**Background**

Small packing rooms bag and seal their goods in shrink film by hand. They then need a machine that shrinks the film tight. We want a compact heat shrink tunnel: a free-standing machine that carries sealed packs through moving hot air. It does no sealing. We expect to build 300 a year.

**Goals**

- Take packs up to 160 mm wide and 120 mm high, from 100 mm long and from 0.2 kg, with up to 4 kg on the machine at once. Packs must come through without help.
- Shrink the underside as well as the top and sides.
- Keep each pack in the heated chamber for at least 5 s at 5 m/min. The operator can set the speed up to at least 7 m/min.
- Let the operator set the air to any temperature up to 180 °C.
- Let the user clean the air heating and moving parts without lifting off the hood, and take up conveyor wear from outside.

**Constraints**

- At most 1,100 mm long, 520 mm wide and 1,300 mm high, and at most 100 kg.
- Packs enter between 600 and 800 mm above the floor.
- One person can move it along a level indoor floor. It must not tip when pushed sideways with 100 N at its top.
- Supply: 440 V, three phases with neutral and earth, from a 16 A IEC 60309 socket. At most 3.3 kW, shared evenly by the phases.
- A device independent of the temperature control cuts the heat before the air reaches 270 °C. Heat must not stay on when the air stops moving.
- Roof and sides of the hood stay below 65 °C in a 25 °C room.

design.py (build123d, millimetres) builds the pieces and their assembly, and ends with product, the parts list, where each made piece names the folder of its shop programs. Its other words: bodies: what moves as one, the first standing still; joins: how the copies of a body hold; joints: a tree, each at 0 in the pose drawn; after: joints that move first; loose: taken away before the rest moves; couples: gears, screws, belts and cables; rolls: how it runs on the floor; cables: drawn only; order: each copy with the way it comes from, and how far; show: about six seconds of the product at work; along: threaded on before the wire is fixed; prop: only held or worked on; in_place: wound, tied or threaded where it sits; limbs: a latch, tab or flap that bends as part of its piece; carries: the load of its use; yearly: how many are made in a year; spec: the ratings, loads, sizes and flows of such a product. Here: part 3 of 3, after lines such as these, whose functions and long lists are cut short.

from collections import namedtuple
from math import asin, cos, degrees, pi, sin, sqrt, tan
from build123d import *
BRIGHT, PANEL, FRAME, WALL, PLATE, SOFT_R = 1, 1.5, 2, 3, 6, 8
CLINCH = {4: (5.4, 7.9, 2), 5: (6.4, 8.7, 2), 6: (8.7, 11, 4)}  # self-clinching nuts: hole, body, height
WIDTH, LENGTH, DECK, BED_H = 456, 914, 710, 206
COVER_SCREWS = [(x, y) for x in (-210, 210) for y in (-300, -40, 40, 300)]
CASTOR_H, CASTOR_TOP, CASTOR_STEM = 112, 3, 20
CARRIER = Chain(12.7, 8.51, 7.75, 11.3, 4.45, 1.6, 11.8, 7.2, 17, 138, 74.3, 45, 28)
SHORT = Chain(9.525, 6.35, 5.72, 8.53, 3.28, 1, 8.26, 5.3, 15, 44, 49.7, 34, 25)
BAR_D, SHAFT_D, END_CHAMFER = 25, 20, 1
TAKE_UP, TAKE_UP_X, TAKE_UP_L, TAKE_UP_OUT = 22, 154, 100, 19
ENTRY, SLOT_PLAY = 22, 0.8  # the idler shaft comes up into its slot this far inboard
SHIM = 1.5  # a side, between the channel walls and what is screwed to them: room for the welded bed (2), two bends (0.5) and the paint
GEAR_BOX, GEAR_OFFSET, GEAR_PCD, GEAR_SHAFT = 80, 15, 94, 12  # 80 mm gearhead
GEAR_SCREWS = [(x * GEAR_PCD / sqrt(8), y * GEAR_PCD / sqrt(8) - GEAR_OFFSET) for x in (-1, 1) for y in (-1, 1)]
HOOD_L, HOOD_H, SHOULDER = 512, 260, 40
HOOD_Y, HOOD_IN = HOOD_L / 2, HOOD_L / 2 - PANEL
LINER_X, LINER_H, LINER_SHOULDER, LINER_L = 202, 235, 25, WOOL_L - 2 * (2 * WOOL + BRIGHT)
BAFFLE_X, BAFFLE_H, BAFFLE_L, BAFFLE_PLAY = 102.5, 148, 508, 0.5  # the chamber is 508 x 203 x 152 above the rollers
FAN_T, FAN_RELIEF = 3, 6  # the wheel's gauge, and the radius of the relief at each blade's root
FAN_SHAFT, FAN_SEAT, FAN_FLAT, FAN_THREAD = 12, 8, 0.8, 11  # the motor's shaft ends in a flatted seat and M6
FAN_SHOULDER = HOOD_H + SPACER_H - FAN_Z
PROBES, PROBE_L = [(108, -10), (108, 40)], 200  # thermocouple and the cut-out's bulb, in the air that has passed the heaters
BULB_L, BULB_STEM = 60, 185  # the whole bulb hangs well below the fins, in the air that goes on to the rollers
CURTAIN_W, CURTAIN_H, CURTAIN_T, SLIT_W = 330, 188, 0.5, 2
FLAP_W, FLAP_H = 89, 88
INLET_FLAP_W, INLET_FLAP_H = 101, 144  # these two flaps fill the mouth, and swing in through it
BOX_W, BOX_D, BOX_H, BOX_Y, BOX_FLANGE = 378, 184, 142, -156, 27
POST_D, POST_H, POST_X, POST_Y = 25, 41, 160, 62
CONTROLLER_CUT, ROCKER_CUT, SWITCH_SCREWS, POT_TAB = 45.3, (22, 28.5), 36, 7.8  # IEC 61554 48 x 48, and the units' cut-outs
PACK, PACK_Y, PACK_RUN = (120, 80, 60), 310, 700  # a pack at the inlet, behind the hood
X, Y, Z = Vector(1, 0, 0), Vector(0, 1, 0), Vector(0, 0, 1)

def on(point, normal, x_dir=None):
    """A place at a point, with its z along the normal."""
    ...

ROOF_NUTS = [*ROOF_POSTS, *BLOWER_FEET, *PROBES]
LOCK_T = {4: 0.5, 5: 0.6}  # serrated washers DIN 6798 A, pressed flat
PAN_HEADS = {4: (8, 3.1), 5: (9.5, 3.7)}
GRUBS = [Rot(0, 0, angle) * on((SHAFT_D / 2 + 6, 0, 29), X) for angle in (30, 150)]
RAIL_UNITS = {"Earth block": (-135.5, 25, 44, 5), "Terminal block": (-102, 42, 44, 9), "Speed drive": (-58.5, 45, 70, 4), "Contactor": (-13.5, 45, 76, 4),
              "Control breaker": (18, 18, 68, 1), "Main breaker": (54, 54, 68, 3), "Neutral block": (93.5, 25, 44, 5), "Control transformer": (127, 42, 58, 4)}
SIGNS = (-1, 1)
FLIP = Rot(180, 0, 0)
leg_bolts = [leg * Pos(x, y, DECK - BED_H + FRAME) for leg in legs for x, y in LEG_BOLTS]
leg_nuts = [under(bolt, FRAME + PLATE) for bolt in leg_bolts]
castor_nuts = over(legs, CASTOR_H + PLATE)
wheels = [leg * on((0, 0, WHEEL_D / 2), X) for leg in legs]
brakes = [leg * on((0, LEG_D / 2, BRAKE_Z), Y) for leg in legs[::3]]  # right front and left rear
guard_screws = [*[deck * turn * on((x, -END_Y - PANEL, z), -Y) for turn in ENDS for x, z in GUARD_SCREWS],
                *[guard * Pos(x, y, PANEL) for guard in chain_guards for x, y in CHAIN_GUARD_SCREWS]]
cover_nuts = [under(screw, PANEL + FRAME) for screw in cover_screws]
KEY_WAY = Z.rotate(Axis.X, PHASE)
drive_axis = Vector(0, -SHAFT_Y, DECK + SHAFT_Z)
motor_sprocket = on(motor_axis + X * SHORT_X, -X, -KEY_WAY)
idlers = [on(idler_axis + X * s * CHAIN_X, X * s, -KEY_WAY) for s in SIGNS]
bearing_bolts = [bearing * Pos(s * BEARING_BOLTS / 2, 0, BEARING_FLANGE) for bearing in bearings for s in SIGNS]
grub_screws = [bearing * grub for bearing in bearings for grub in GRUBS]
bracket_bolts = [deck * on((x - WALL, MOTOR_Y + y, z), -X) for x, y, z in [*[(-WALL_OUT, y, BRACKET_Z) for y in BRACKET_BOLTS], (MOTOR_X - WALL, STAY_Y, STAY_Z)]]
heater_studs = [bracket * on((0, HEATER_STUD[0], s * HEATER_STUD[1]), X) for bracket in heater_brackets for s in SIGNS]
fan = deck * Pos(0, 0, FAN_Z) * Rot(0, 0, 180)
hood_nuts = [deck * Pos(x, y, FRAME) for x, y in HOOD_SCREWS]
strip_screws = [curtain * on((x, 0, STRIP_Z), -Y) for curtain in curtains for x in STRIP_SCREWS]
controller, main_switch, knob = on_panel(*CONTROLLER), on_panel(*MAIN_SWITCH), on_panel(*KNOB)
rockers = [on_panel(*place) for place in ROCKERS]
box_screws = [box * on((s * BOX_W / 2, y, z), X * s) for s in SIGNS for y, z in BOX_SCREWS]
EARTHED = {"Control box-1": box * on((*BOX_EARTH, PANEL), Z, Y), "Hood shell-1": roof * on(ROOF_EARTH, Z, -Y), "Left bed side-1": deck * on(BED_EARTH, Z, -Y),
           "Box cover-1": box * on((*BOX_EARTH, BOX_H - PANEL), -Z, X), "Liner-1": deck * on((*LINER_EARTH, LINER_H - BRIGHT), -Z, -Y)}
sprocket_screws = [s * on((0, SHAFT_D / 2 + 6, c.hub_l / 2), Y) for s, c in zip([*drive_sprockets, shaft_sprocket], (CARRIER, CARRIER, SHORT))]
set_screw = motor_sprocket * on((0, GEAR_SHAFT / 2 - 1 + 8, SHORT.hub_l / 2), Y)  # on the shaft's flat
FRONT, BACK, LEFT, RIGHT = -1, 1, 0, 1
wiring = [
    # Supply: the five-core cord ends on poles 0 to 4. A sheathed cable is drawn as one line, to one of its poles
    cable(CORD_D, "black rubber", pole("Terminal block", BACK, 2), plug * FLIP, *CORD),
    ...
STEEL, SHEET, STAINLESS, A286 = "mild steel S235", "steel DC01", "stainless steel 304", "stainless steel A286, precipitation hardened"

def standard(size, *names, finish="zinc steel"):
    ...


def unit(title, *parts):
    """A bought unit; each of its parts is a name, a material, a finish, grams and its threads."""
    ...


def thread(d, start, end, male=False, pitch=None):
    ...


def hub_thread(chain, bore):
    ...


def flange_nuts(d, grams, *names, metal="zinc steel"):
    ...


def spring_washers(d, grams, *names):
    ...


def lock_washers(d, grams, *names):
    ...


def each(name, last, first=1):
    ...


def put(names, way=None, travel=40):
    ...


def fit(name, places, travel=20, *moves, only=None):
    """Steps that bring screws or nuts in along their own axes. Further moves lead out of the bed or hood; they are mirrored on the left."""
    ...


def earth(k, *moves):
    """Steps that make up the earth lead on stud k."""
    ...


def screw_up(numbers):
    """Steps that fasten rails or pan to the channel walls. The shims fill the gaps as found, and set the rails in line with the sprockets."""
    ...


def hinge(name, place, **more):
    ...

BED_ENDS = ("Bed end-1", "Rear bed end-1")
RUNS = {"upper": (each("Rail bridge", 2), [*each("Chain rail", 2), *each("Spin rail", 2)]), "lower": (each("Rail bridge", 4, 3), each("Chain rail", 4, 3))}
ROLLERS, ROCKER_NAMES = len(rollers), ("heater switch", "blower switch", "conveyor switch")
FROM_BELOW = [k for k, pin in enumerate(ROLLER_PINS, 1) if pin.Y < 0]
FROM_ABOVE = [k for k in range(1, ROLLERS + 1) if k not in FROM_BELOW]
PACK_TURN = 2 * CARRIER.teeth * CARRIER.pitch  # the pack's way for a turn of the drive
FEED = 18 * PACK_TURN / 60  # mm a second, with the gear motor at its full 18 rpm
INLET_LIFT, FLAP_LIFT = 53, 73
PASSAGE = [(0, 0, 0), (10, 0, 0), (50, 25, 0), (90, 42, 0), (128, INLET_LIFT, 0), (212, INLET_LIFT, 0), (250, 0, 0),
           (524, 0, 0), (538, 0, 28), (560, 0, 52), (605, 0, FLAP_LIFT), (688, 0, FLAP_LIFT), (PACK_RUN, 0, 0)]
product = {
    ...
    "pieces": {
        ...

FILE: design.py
        **standard("CLINCH M4", "Strip nut", "Box nut", "Guard nut", "Clip nut"),
        **standard("CLINCH M5", "Hood nut", "Bottom nut"),
        **standard("CLINCH M6", "Roof nut", "Brake nut"),
        **unit("knurled thumb screw DIN 464 M6 x 20", ("Brake screw", "zinc steel", "zinc steel", 30, thread(6, (0, 0, -20), (0, 0, 0), True))),
        **standard(f"STANDOFF M5x{HOOD_H - LINER_H}", "Liner standoff"),
        # Liner and collars are of annealed 304, HRB 90 at most: their clinch parts are the hardened types, in a grade that bears the heat
        **unit("self-clinching stud M4 x 10 for stainless sheet to HRB 92, hardened A286, type FHP", ("Heater stud", A286, "stainless steel", 1, thread(4, (0, 0, 2), (0, 0, 10), True))),

        **unit("self-clinching nut M5 for stainless sheet to HRB 90, hardened A286, type SP", ("Baffle nut", A286, "stainless steel", 0.7, thread(5, (0, 0, CLINCH[5][2]), (0, 0, -0.9)))),
        **flange_nuts(4, 1.4, "Heater bracket nut", metal="stainless steel"), **flange_nuts(6, 3.6, "Blower nut", metal="stainless steel"),
        **flange_nuts(5, 2.1, "Rail nut"), **flange_nuts(6, 3.6, "Bracket nut"), **flange_nuts(8, 7.5, "Leg nut"), **flange_nuts(10, 12, "Bearing nut", "Castor nut"),
        **spring_washers(5, 0.4, "Motor washer", "Liner washer"), **spring_washers(6, 0.9, "Blower washer", "Post washer"),
        **unit(f"shim pack 5 x 10 x {SHIM}, of steel rings DIN 988, 0.2 and 0.5 thick", ("Rail shim", "steel strip, cold rolled", "steel", 0.7)),
        **unit("weld stud M4 x 10, ISO 13918 PT, steel 4.8, copper plated", ("Earth stud", STEEL, "copper plated steel", 1, thread(4, (0, 0, 2), (0, 0, 10), True))),
        **unit("parallel key DIN6885 A 6 x 6 x 20, steel C45", ("Key", "steel C45", "bright steel", 5)),
        "Circlip": {"bought": "shaft circlip DIN 471 20 x 1.2, groove 19 x 1.3", "material": "spring steel", "finish": "blackened steel", "grams": 1.3},
        **unit("fixed castor with stem M10 x 20, grooved polyurethane wheel 100 x 42, 100 kg", ("Castor wheel", "polyurethane", "#f0603a plastic", 300),
               ("Castor fork", "zinc steel", "zinc steel", 450, thread(10, (0, 0, 0), (0, 0, CASTOR_STEM), True))),
        **unit("roller chain 08B-1, 138 pitches, every third pin extended", ("Carrier chain", "steel", "blackened steel", 1290)),
        **unit("roller chain 06B-1, simplex, 44 pitches", ("Short chain", "steel", "blackened steel", 170)),
        **unit("sprocket 08B-1, 17 teeth, bore 20, keyway 6", ("Drive sprocket", "steel C45", "blackened steel", 390, hub_thread(CARRIER, SHAFT_D))),
        **unit("sprocket 06B-1, 15 teeth, bore 20, keyway 6", ("Shaft sprocket", "steel C45", "steel", 140, hub_thread(SHORT, SHAFT_D))),
        **unit("sprocket 06B-1, 15 teeth, bore 12", ("Motor sprocket", "steel C45", "steel", 180, hub_thread(SHORT, GEAR_SHAFT))),

        **unit("idler sprocket 08B-1, 17 teeth, with ball bearing, bore 20", ("Idler sprocket", "steel C45", "blackened steel", 250), ("Idler inner ring", "bearing steel 100Cr6", "bright steel", 40)),
        **unit("oval flanged bearing unit UCFL204, shaft 20, with grub screws", ("Flange bearing", "cast iron", "green paint", 400),
               ("Flange bearing inner ring", "bearing steel 100Cr6", "bright steel", 75, *[thread(6, *[(grub * Pos(0, 0, -z)).position for z in (2, 6)]) for grub in GRUBS])),
        **unit("DC gear motor 180 V 15 W, 18 rpm, 5 N m, 80 mm gearhead, shaft 12 mm",
               ("Gear motor", "aluminium and steel", "grey paint", 2200, *[thread(5, (x, y, 0), (x, y, -12)) for x, y in GEAR_SCREWS]), ("Gear motor shaft", "steel", "steel", 55)),
        **unit("long-shaft oven fan motor 254 V 60 W, 2800 rpm, d 115, class H, with ball bearings, cooling disc, run capacitor and self-holding thermal protector, its lead brought out",
               ("Blower motor", "steel shells with copper", "black paint", 2200), ("Blower motor shaft", "steel", "steel", 170, thread(6, (0, 0, FAN_SHOULDER + FAN_T), (0, 0, FAN_SHOULDER + FAN_THREAD), True))),
        **unit("finned tubular heating element 254 V 470 W, air, 370 mm, M14", ("Heater", "stainless steel 321", "stainless steel", 260, thread(14, (0, 0, -15), (0, 0, 0), True, 1.5)),
               ("Heater insulators", "ceramic", "white", 3), ("Heater terminals", "steel, nickel-plated", "nickel", 2)),
        **unit(f"capillary thermal cut-out 240 C, 3-pole 20 A 500 V, manual reset, bush M10, bulb 4 x {BULB_L} on a stem 3 x {BULB_STEM} with gland M6",
               ("Thermal cut-out", "steatite ceramic", "white ceramic", 110, thread(10, (0, 0, -PANEL), (0, 0, 7), True, 1)),
               ("Cut-out bulb", STAINLESS, "stainless steel", 25, thread(6, (0, 0, -9), (0, 0, 0), True))),
        **unit("thermocouple type K, 4 x 200, M6", ("Thermocouple", STAINLESS, "stainless steel", 25, thread(6, (0, 0, -9), (0, 0, 0), True))),
        **unit("corrugated PTFE conduit 25 mm with plain cuffs", ("Conduit", "PTFE", "black plastic", 25)),
        **unit("silicone sealing insert for a 16 mm bore, 4 holes 2.4", ("Conduit seal", "silicone", "red rubber", 2.5)),
        **unit("panel temperature controller 48 x 48, 24 V 5 W, relay output 3 A 277 V, setting limited to 200 C", ("Temperature controller", "abs", "dark grey plastic", 115),
               ("Controller display", "acrylic", "#50343a plastic", 1), ("Controller clamp", "abs", "grey plastic", 6)),
        **unit("lit rocker switch 31 x 25, cut-out 28.5 x 22, 16 A, 277 V", ("Rocker switch", "pa66", "black plastic", 11), ("Rocker", "pc", "red plastic", 4)),
        **unit("rotary cam main switch 16 A 500 V, 0-1, 3-pole, plate 50 x 50",
               ("Main switch", "pa6", "black plastic", 80, *[thread(4, (x * SWITCH_SCREWS / 2, y * SWITCH_SCREWS / 2, -PANEL), (x * SWITCH_SCREWS / 2, y * SWITCH_SCREWS / 2, -13)) for x in SIGNS for y in SIGNS]),
               ("Main switch plate", "abs", "#f2d230 plastic", 10), ("Main switch face", "abs", "#f2d230 plastic", 1),
               ("Main switch handle", "pa6", "#b8201a plastic", 9), ("Handle screw", "zinc steel", "zinc steel", 0.3)),
        **unit("panel potentiometer 10k linear, body 16.5, 6 mm D shaft, bush M7", ("Potentiometer", "zinc steel", "zinc steel", 8, thread(7, (0, 0, 0), (0, 0, 6), True, 0.75)),
               ("Potentiometer shaft", "aluminium", "aluminium", 2), ("Potentiometer nut", "brass", "nickel", 1, thread(7, (0, 0, 0), (0, 0, 2.5), False, 0.75))),
        **unit("control knob for shaft 6 mm D, 42 x 20, with metal cap", ("Speed knob", "abs", "black plastic", 14), ("Knob cap", "aluminium", "aluminium", 2)),
        **unit("mounting rail TS35 x 7.5, 296 long", ("DIN rail", "zinc steel", "zinc steel", 96)),
        **unit("control transformer 254 V to 24 V, 12 VA, short-circuit-proof, rail mount", ("Control transformer", "pa66", "grey plastic", 350)),
        # The drive's current limit is set to 1.8 N m: twice what a full, dry conveyor needs, and 52 N at a nip of chains or rollers
        **unit("DC motor speed controller, 254 V in, 0 to 180 V 1 A out, with current limit, rail mount", ("Speed drive", "pa66", "dark grey plastic", 190)),
        **unit("contactor 3-pole 9 A 440 V, coil 254 V with RC suppressor, rail mount", ("Contactor", "pa66", "grey plastic", 320)),
        **unit("circuit breaker 1-pole C2, 440 V, rail mount", ("Control breaker", "pa66", "white plastic", 110)),
        **unit("circuit breaker 3-pole C6, 440 V, rail mount", ("Main breaker", "pa66", "white plastic", 330)),
        **unit("feed-through terminal block, 9 poles, 1.5 mm2, rail mount", ("Terminal block", "pa66", "grey plastic", 60)),
        **unit("neutral terminal block, 10 ways, rail mount", ("Neutral block", "pa66", "blue plastic", 50)),
        **unit("earth terminal block, 10 ways, rail mount", ("Earth block", "pa66", "green plastic", 55)),
        **unit("cable gland M20 x 1.5, cable 6 to 12 mm, nylon", ("Cable gland", "pa6", "black plastic", 13, thread(20, (0, 0, -9), (0, 0, 0), True, 1.5)),
               ("Gland nut", "pa6", "black plastic", 2, thread(20, (0, 0, 0), (0, 0, 6), False, 1.5))),
        **unit("strain relief bushing, hole 12 x 10.8, round cord 6.8", ("Cord bush", "pa6", "black plastic", 1.4)),
        **unit("strain relief bushing, hole 8 x 7.3, round cord 3.8", ("Lead bush", "pa6", "black plastic", 0.5)),
        **unit("nylon P-clip 10 mm, 10 wide, M4, black", ("Cable clip", "pa6", "black plastic", 0.9)),
        **lock_washers(4, 0.2, "Earth lock washer", "Guard washer", "Box washer", "DIN rail washer"), **lock_washers(5, 0.3, "Bottom washer"),
        **unit("serrated lock washer DIN 6798 A, M5, stainless", ("Baffle washer", "stainless spring steel 301", "stainless steel", 0.3)),  # the chamber is too hot for thread lock
        **unit("crimp ring terminal M4, 1.5-2.5 mm2", ("Ring terminal", "copper, nickel-plated", "nickel", 1)),
        **unit("industrial mains plug IEC 60309, 16 A, 3P + N + E", ("Mains plug", "pa6", "#401414 plastic", 170)),
        "Pack": {"bought": "carton in shrink film, 120 x 80 x 60", "material": "card", "finish": "#c9a877 card", "grams": 500, "prop": True},
    },
    "bodies": {
        # The chains travel and draw the rollers along, which spin on their pins; the idler shaft and the motor bracket can be set in their slots.
        "frame": [],
        "gear motor": ["Gear motor shaft-1", "Motor sprocket-1", "Set screw-1"],
        "drive": ["Drive shaft-1", "Shaft sprocket-1", *each("Key", 3), *each("Drive sprocket", 2), *each("Sprocket screw", 3), *each("Flange bearing inner ring", 2), *each("Bearing set screw", 4)],
        **{f"idler {k}": [f"Idler sprocket-{k}"] for k in (1, 2)},
        "blower": ["Blower motor shaft-1", "Blower wheel-1", "Blower nut-1"],
        **{f"castor {k}": [f"Castor wheel-{k}"] for k in (1, 2, 3, 4)},
        **{name: [f"Rocker-{k}"] for k, name in enumerate(ROCKER_NAMES, 1)},
        "main switch": ["Main switch handle-1", "Handle screw-1"],
        "speed": ["Potentiometer shaft-1", "Speed knob-1", "Knob cap-1"],
        "pack": ["Pack-1"],
    },
    "joins": [
        # MIG on stand, bed and rails; TIG on hood and liner; the earth studs by capacitor discharge
        *[[f"Leg-{k}", other, "weld"] for k in (1, 2, 3, 4) for other in (f"Crossmember-{(k + 1) // 2}", f"Leg top plate-{k}", f"Leg foot plate-{k}")],
        *[[end, other, "weld"] for end in BED_ENDS for other in ("Right bed side-1", "Left bed side-1", *each("Channel wall", 2))],
        ["Channel wall-1", "Left bed side-1", "weld"], ["Channel wall-2", "Right bed side-1", "weld"],
        ["Motor stay-1", "Left bed side-1", "weld"],  # a gauge block sets it from the channel wall
        *[[bar, bridge, "weld"] for pair, bars in RUNS.values() for bridge in pair for bar in bars],
        *[[end, "Hood shell-1", "weld"] for end in each("Hood end", 2)],
        *[[f"Liner end-{k}", other, "weld"] for k in (1, 2) for other in ("Liner-1", f"Mouth collar-{k}")],
        *[[f"Earth stud-{k}", sheet, "weld"] for k, sheet in enumerate(EARTHED, 1)],
        # Clinch nuts, studs and standoffs: the sheet flows into a groove in their shanks
        *[[nut, "Hood shell-1", "press"] for nut in [*each("Hood nut", 6), *each("Roof nut", len(ROOF_NUTS)), "Clip nut-1", *each("Liner standoff", 4)]],
        *[[f"Bottom nut-{k}", "Left bed side-1" if x < 0 else "Right bed side-1", "press"] for k, (x, _) in enumerate(COVER_SCREWS, 1)],
        *[[f"Baffle nut-{k}", f"Mouth collar-{(k + 1) // 2}", "press"] for k in (1, 2, 3, 4)],
        *[[stud, "Liner-1", "press"] for stud in each("Heater stud", 8)],
        *[[f"Guard nut-{k}", BED_ENDS[k > 4], "press"] for k in range(1, 9)],
        *[[f"Guard nut-{k}", "Right bed side-1" if k < 13 else "Left bed side-1", "press"] for k in range(9, 17)],
        ["Brake nut-1", "Leg-1", "press"], ["Brake nut-2", "Leg-4", "press"],
        *[[f"Strip nut-{k}", f"Hood end-{(k + 1) // 2}", "press"] for k in (1, 2, 3, 4)],
        *[[nut, "Control box-1", "press"] for nut in each("Box nut", 10)],
        *[[f"Roller sleeve-{k}", f"Roller-{k}", "press"] for k in range(1, ROLLERS + 1)],  # swollen with air and slid on
        *[[f"Conduit seal-{k}", f"Conduit-{k}", "press"] for k in (1, 2)],
        *[[clip, "Idler shaft-1", "snap"] for clip in each("Circlip", 2)],  # opened with pliers
        ["Speed knob-1", "Potentiometer shaft-1", "press"],  # pushed on; its spring insert is left off
        *[[name, "Control box-1", "snap"] for name in [*each("Rocker switch", 3), *each("Cord bush", 3), *each("Lead bush", 3)]],
        *[[f"{name}-1", "DIN rail-1", "snap"] for name in RAIL_UNITS],
        ["Mains plug-1", "Hood shell-1", "rests"],
    ],
    "joints": [
        hinge("gear motor", on(motor_sprocket.position, X)),
        hinge("drive", on(drive_axis, X)),
        *[hinge(f"idler {k}", on(idler.position, X)) for k, idler in enumerate(idlers, 1)],
        hinge("blower", fan * FLIP),  # it turns the way that tightens its nut
        *[hinge(f"castor {k}", on(wheel.position, X)) for k, wheel in enumerate(wheels, 1)],  # the brake screws are drawn released
        *[hinge(name, rocker * on((0, 0, 1), X), range=[0, 20]) for name, rocker in zip(ROCKER_NAMES, rockers)],
        hinge("main switch", main_switch * FLIP, range=[0, 90]),
        hinge("speed", knob * FLIP, range=[0, 300]),
        {"name": "pack", "type": "slide", "on": "frame", "moves": "pack", "at": [0, PACK_Y, DECK], "axis": -Y, "range": [0, PACK_RUN], "loose": True,
         "after": {"inlet flaps": INLET_LIFT, "flaps": FLAP_LIFT}},
    ],
    "couples": [
        {"follows": "drive", "drive": "gear motor", "between": ["Shaft sprocket-1", "Motor sprocket-1"], "belt": "Short chain-1"},
        *[{"follows": f"idler {k}", "drive": "drive", "between": [f"Idler sprocket-{k}", f"Drive sprocket-{k}"], "belt": f"Carrier chain-{k}"} for k in (1, 2)],
    ],
    "limbs": [{"name": name, "of": curtain, "box": [[-width, -5, 0], [width, 5, height - 2]], "at": [0, s * (HOOD_Y + CURTAIN_T / 2), DECK + height - 2], "axis": -X, "range": [0, 90]}
              for name, curtain, width, height, s in (("flaps", "Curtain-1", FLAP_W, FLAP_H, -1), ("inlet flaps", "Inlet curtain-1", INLET_FLAP_W, INLET_FLAP_H, 1))],
    "rolls": {"along": Y, "wheels": [[f"castor {k}", f"Castor wheel-{k}"] for k in (1, 2, 3, 4)]},
    "cables": wiring,
    "order": [
        # Bed weldment; it stands on trestles until it has its legs. Each weldment is coated before anything is screwed to it
        put("Right bed side-1"), *fit("Bottom nut", cover_nuts, 10, -X * 40, -Z * 30, only=range(5, 9)),
        *fit("Guard nut", guard_screws, -20, only=range(9, 13)),
        put("Channel wall-2", -Z, 120),
        {"group": "left sheet", "steps": [
            put("Left bed side-1"), *fit("Bottom nut", cover_nuts, 10, -X * 40, -Z * 30, only=range(1, 5)),
            *fit("Guard nut", guard_screws, -20, only=range(13, 17)), put("Earth stud-3", Z)]},
        {"group": "left side", "steps": [put("Channel wall-1"), put("@left sheet", Z, 120), put("Motor stay-1", X)]},
        *[{"group": f"bed end {k}", "steps": [put(end), *fit("Guard nut", guard_screws, -20, only=range(4 * k - 3, 4 * k + 1))]} for k, end in enumerate(BED_ENDS, 1)],
        put("@bed end 1", -Y), put("@left side", Y, 60), put("@bed end 2", Y),
        # Shafts
        {"group": "drive shaft", "steps": [
            put("Drive shaft-1"), put(["Key-2", "Key-3"], KEY_WAY, 10),
            *[step for k, s in enumerate(SIGNS, 1) for step in (put(f"Drive sprocket-{k}", X * s, 130), put([f"Flange bearing-{k}", f"Flange bearing inner ring-{k}"], X * s, 70))],
            *fit("Bearing set screw", grub_screws), put("Key-1", KEY_WAY, 10), put("Shaft sprocket-1", -X), *fit("Sprocket screw", sprocket_screws)]},
        put("@drive shaft", -Z, 220), *fit("Bearing bolt", bearing_bolts, 28, -Z * 200), *fit("Bearing nut", bearing_bolts, -11, -Z * 200),
        {"group": "idler shaft", "steps": [put("Idler shaft-1"), *[step for k, s in enumerate(SIGNS, 1) for step in (
            put([f"Idler sprocket-{k}", f"Idler inner ring-{k}"], X * s, 70), put(f"Circlip-{k}", X * s, 60))]]},
        {"put": ["@idler shaft"], "path": [-Y * ENTRY, -Z * 220]}, {"put": each("Take-up jam nut", 2), "path": [Y * 10, -Z * 200]},
        *[put(each(f"Take-up {part}", 2), Y, TAKE_UP_L) for part in ("bolt", "washer", "nut", "lock nut")],
        # Rails and conveyor: the open chains are led round, take the rollers on their pins one by one, and are closed by connecting links.
        *[{"group": f"{run} rails", "steps": [put(pair), put(bars, Z)]} for run, (pair, bars) in RUNS.items()],
        put("@upper rails", -Z, 220), *screw_up(range(1, 5)), *[put(name, -Z, 240) for name in ("Heat pan-1", "Pan insulation-1", "Pan carrier-1")], *screw_up(range(9, 13)),
        *[step for name, way, numbers in (("lower rollers", -Z, FROM_BELOW), ("upper rollers", Z, FROM_ABOVE)) for step in (
            {"group": name, "steps": [put([f"Roller-{k}" for k in numbers]), put([f"Roller sleeve-{k}" for k in numbers], X, 200)]},
            put(f"@{name}", way, 200))],
        {"put": each("Carrier chain", 2), "in_place": "wound"}, put("@lower rails", -Z, 160), *screw_up(range(5, 9)),
        # Motor and stand
        {"group": "gear motor", "steps": [put("Motor bracket-1"), put(["Gear motor-1", "Gear motor shaft-1"], X, 45), put(each("Motor washer", 4), -X),
                                          put(each("Motor screw", 4), -X), put("Motor sprocket-1", -X), *fit("Set screw", [set_screw])]},
        put("@gear motor", -Z, 130), *[step for name in ("Bracket washer", "Bracket bolt") for step in fit(name, bracket_bolts, 22, Y * 130, -Z * 130)],
        *fit("Bracket nut", bracket_bolts, -15, -Y * 80, -Z * 130, only=(1, 2)), *fit("Bracket nut", bracket_bolts, -15, -Z * 50, only=[3]),
        {"put": ["Short chain-1"], "in_place": "wound"}, put("Cable gland-2", Z), {"put": ["Gland nut-2"], "path": [-Z * 20, X * 30, -Z * 200]}, *earth(3),
        *[step for a, b in ((1, 2), (3, 4)) for step in (
            {"group": f"leg frame {b // 2}", "steps": [
                put(f"Crossmember-{b // 2}"), put(f"Leg-{a}", X, 60), put(f"Leg-{b}", -X, 60), put(each("Leg top plate", b, a), Z), put(each("Leg foot plate", b, a), -Z, 70),
                *fit("Brake nut", brakes, -20, -Z * 60, only=[b // 2]),
                *[put([f"Castor fork-{k}", f"Castor wheel-{k}"], -Z, 70) for k in (a, b)], *fit("Castor nut", castor_nuts, 18, -X * 50, -Z * 160, only=(a, b)),
                *fit("Brake screw", brakes, 40, only=[b // 2])]},
            put(f"@leg frame {b // 2}", -Z))],
        *[step for name in ("Leg washer", "Leg bolt") for step in fit(name, leg_bolts, 24, -X * 60, -Z * 80)], *fit("Leg nut", leg_nuts, 15, -X * 60, Y * LENGTH),
        # Hood: it is built whole, with its heaters and their leads, before it meets the bed. The blower wheel is balanced on its shaft
        *[{"group": f"heater bank {side + 1}", "steps": [
            put(f"Heater bracket-{2 * side + 1}"), *[put([f"Heater-{k}", f"Heater insulators-{k}", f"Heater terminals-{k}"], Y) for k in range(3 * side + 1, 3 * side + 4)],
            put(each("Heater nut", 3 * side + 3, 3 * side + 1), -Y), put(f"Heater bracket-{2 * side + 2}", Y)]} for side in (LEFT, RIGHT)],
        *[{"group": f"collar {k}", "steps": [put(f"Mouth collar-{k}"), put(each("Baffle nut", 2 * k, 2 * k - 1), Z)]} for k in (1, 2)],
        {"group": "liner", "steps": [
            put("Liner-1"), *fit("Heater stud", heater_studs, -20), put("Earth stud-5", -Z, 240),
            *[put(name, Y * s) for k, s in enumerate(SIGNS, 1) for name in (f"Liner end-{k}", f"@collar {k}")], *earth(5, -Z * 240),
            *[{"put": [f"@heater bank {k}"], "path": [X * -s * 110, -Z * 200]} for k, s in enumerate(SIGNS, 1)], *fit("Heater bracket nut", heater_studs, 100, -Z * 200),
            *[put(f"End insulation-{k}", Y * s) for k, s in enumerate(2 * SIGNS, 1)]]},
        *[{"group": f"hood end {k}", "steps": [put(f"Hood end-{k}"), *fit("Strip nut", strip_screws, -20, only=(2 * k - 1, 2 * k))]} for k in (1, 2)],
        {"group": "hood", "steps": [
            put("Hood shell-1"), *fit("Hood nut", hood_nuts, 10, -X * 40, -Z * 30), put([*each("Roof nut", len(ROOF_NUTS)), "Clip nut-1"], -Z), put(["Earth stud-2", *each("Liner standoff", 4)], Z),
            put("@hood end 1", -Y), put("@hood end 2", Y),
            *[{"put": [f"{layer} insulation-{k}"], "path": [X * s * 30, -Z * 270]} for layer in ("Outer", "Inner") for k, s in enumerate(SIGNS, 1)],
            put("Roof insulation-2", -Z, 270), put("Roof insulation-1", -Z, 270),
            put("@liner", -Z, 240), put(each("Liner washer", 4), -Z, 240), put(each("Liner screw", 4), -Z, 240),
            put(each("Blower spacer", 4), Z), put(["Blower motor-1", "Blower motor shaft-1"], Z, 100), put(each("Blower washer", 4), Z, 70), put(each("Blower screw", 4), Z, 70),
            put("Blower wheel-1", -Z, 200), put("Blower nut-1", -Z, 200),
            put(["Thermocouple-1", *each("Conduit", 2), *each("Post", 4), "Cable clip-1"], Z, PROBE_L + 10), put("Clip screw-1", Z), *earth(2),
            put("Air baffle-1", Y, BAFFLE_L + 10), *[put(each(name, 4), -Z, 160) for name in ("Baffle washer", "Baffle screw")]]},
        put(each("Floor insulation", 2), Z), put(each("Floor insulation", 4, 3), Z),
        put("@hood", Z, 200), *[put(each(name, 6), -Z, 220) for name in ("Hood washer", "Hood screw")],
        # Control box; the seals are slid down the heaters' leads once these are in it.
        # The cut-out and its probe can't be parted: the probe is passed out through the back wall first, and goes into the roof once the box is screwed down
        {"group": "cover", "steps": [put("Box cover-1"), put("Earth stud-4", -Z), *earth(4)]},

        {"group": "control box", "steps": [
            put("Control box-1"), put("Earth stud-1", Z), put([*each("Box nut", 10, 9), *each("Cord bush", 2), *each("Lead bush", 3)], -Z),
            *[{"put": [f"Box nut-{k}"], "path": [screw.z_axis.direction * -10, Y * (BOX_Y - screw.position.Y), Z * 160]} for k, screw in enumerate(box_screws, 1)],
            put("DIN rail-1", Z), put(each("DIN rail washer", 2), Z), put(each("DIN rail screw", 2), Z), *earth(1),
            put("Cable gland-1", Y), put("Gland nut-1", -Y, 15), *[put(f"{name}-1", Z, 150) for name in RAIL_UNITS],
            {"put": ["Thermal cut-out-1"], "path": [-Y * 15, Z * 35, -Y * 17, Z * 65]}, put("Cut-out nut-1", Y),  # it passes behind and over the units on the rail
            put("Cord bush-3", Y),
            put(["Temperature controller-1", "Controller display-1"], -Y, 90), put("Controller clamp-1", Y, 90),
            *[put([f"Rocker switch-{k}", f"Rocker-{k}"], -Y) for k in (1, 2, 3)],
            put("Main switch-1", Y), put("Main switch plate-1", -Y), put(each("Switch screw", 4), -Y), put(["Main switch face-1", "Main switch handle-1", "Handle screw-1"], -Y),
            put(["Potentiometer-1", "Potentiometer shaft-1"], Y), put("Potentiometer nut-1", -Y), put(["Speed knob-1", "Knob cap-1"], -Y)]},
        put("@control box", Z, 100), put(each("Conduit seal", 2), Z, 150), put(each("Post washer", 4), Z, 55), put(each("Post screw", 4), Z, 55),
        put("Cut-out bulb-1", Z, BULB_STEM + BULB_L + 10), put("@cover", Z, 150),
        *fit("Box washer", box_screws), *fit("Box screw", box_screws),
        # Curtains, guards and covers
        put("Curtain-1", -Y, 30), put("Inlet curtain-1", Y, 30),
        put(["Curtain strip-1", "End guard-1"], -Y), put(["Curtain strip-2", "Inlet guard-1"], Y), put(each("Chain guard", 4), Z),
        *fit("Strip screw", strip_screws), *fit("Guard washer", guard_screws), *fit("Guard screw", guard_screws),
        *[{"put": [f"Bottom cover-{k}"], "path": [-Z * 40, Y * -s * 130, X * 500]} for k, s in enumerate(SIGNS, 1)],
        *[put(each(name, len(COVER_SCREWS)), -Z) for name in ("Bottom washer", "Bottom screw")],
        put("Mains plug-1", Z), put("Pack-1", Z, 300),
    ],
    "show": [
        {"move": {"main switch": 90}, "seconds": 0.4},
        {"move": {name: 20 for name in ROCKER_NAMES}, "seconds": 0.3},
        {"light": True, "seconds": 0.2},
        {"move": {"speed": 300, "blower": 360}, "seconds": 0.5},
        *[{"move": {"pack": run, "inlet flaps": inlet, "flaps": outlet, "gear motor": 360 * run / PACK_TURN, "blower": 360 + 8 * run},
           "seconds": (run - last) / FEED, "steady": True} for (last, _, _), (run, inlet, outlet) in zip(PASSAGE, PASSAGE[1:])],
    ],
    "carries": [{"on": each("Roller sleeve", 13, 9), "newtons": 50}],  # 5 kg in the middle of the tunnel
    "spec": {"size": [WIDTH, LENGTH + PANEL + LOCK_T[4] + PAN_HEADS[4][1] + TAKE_UP_OUT, DECK + HOOD_H + POST_H + BOX_H], "grams": 91000, "volts": 440, "watts": 3000,
             "hot": {heater: 400 for heater in each("Heater", 6)}, "loads": [{"joint": "drive", "newton_metres": 5}]},
}
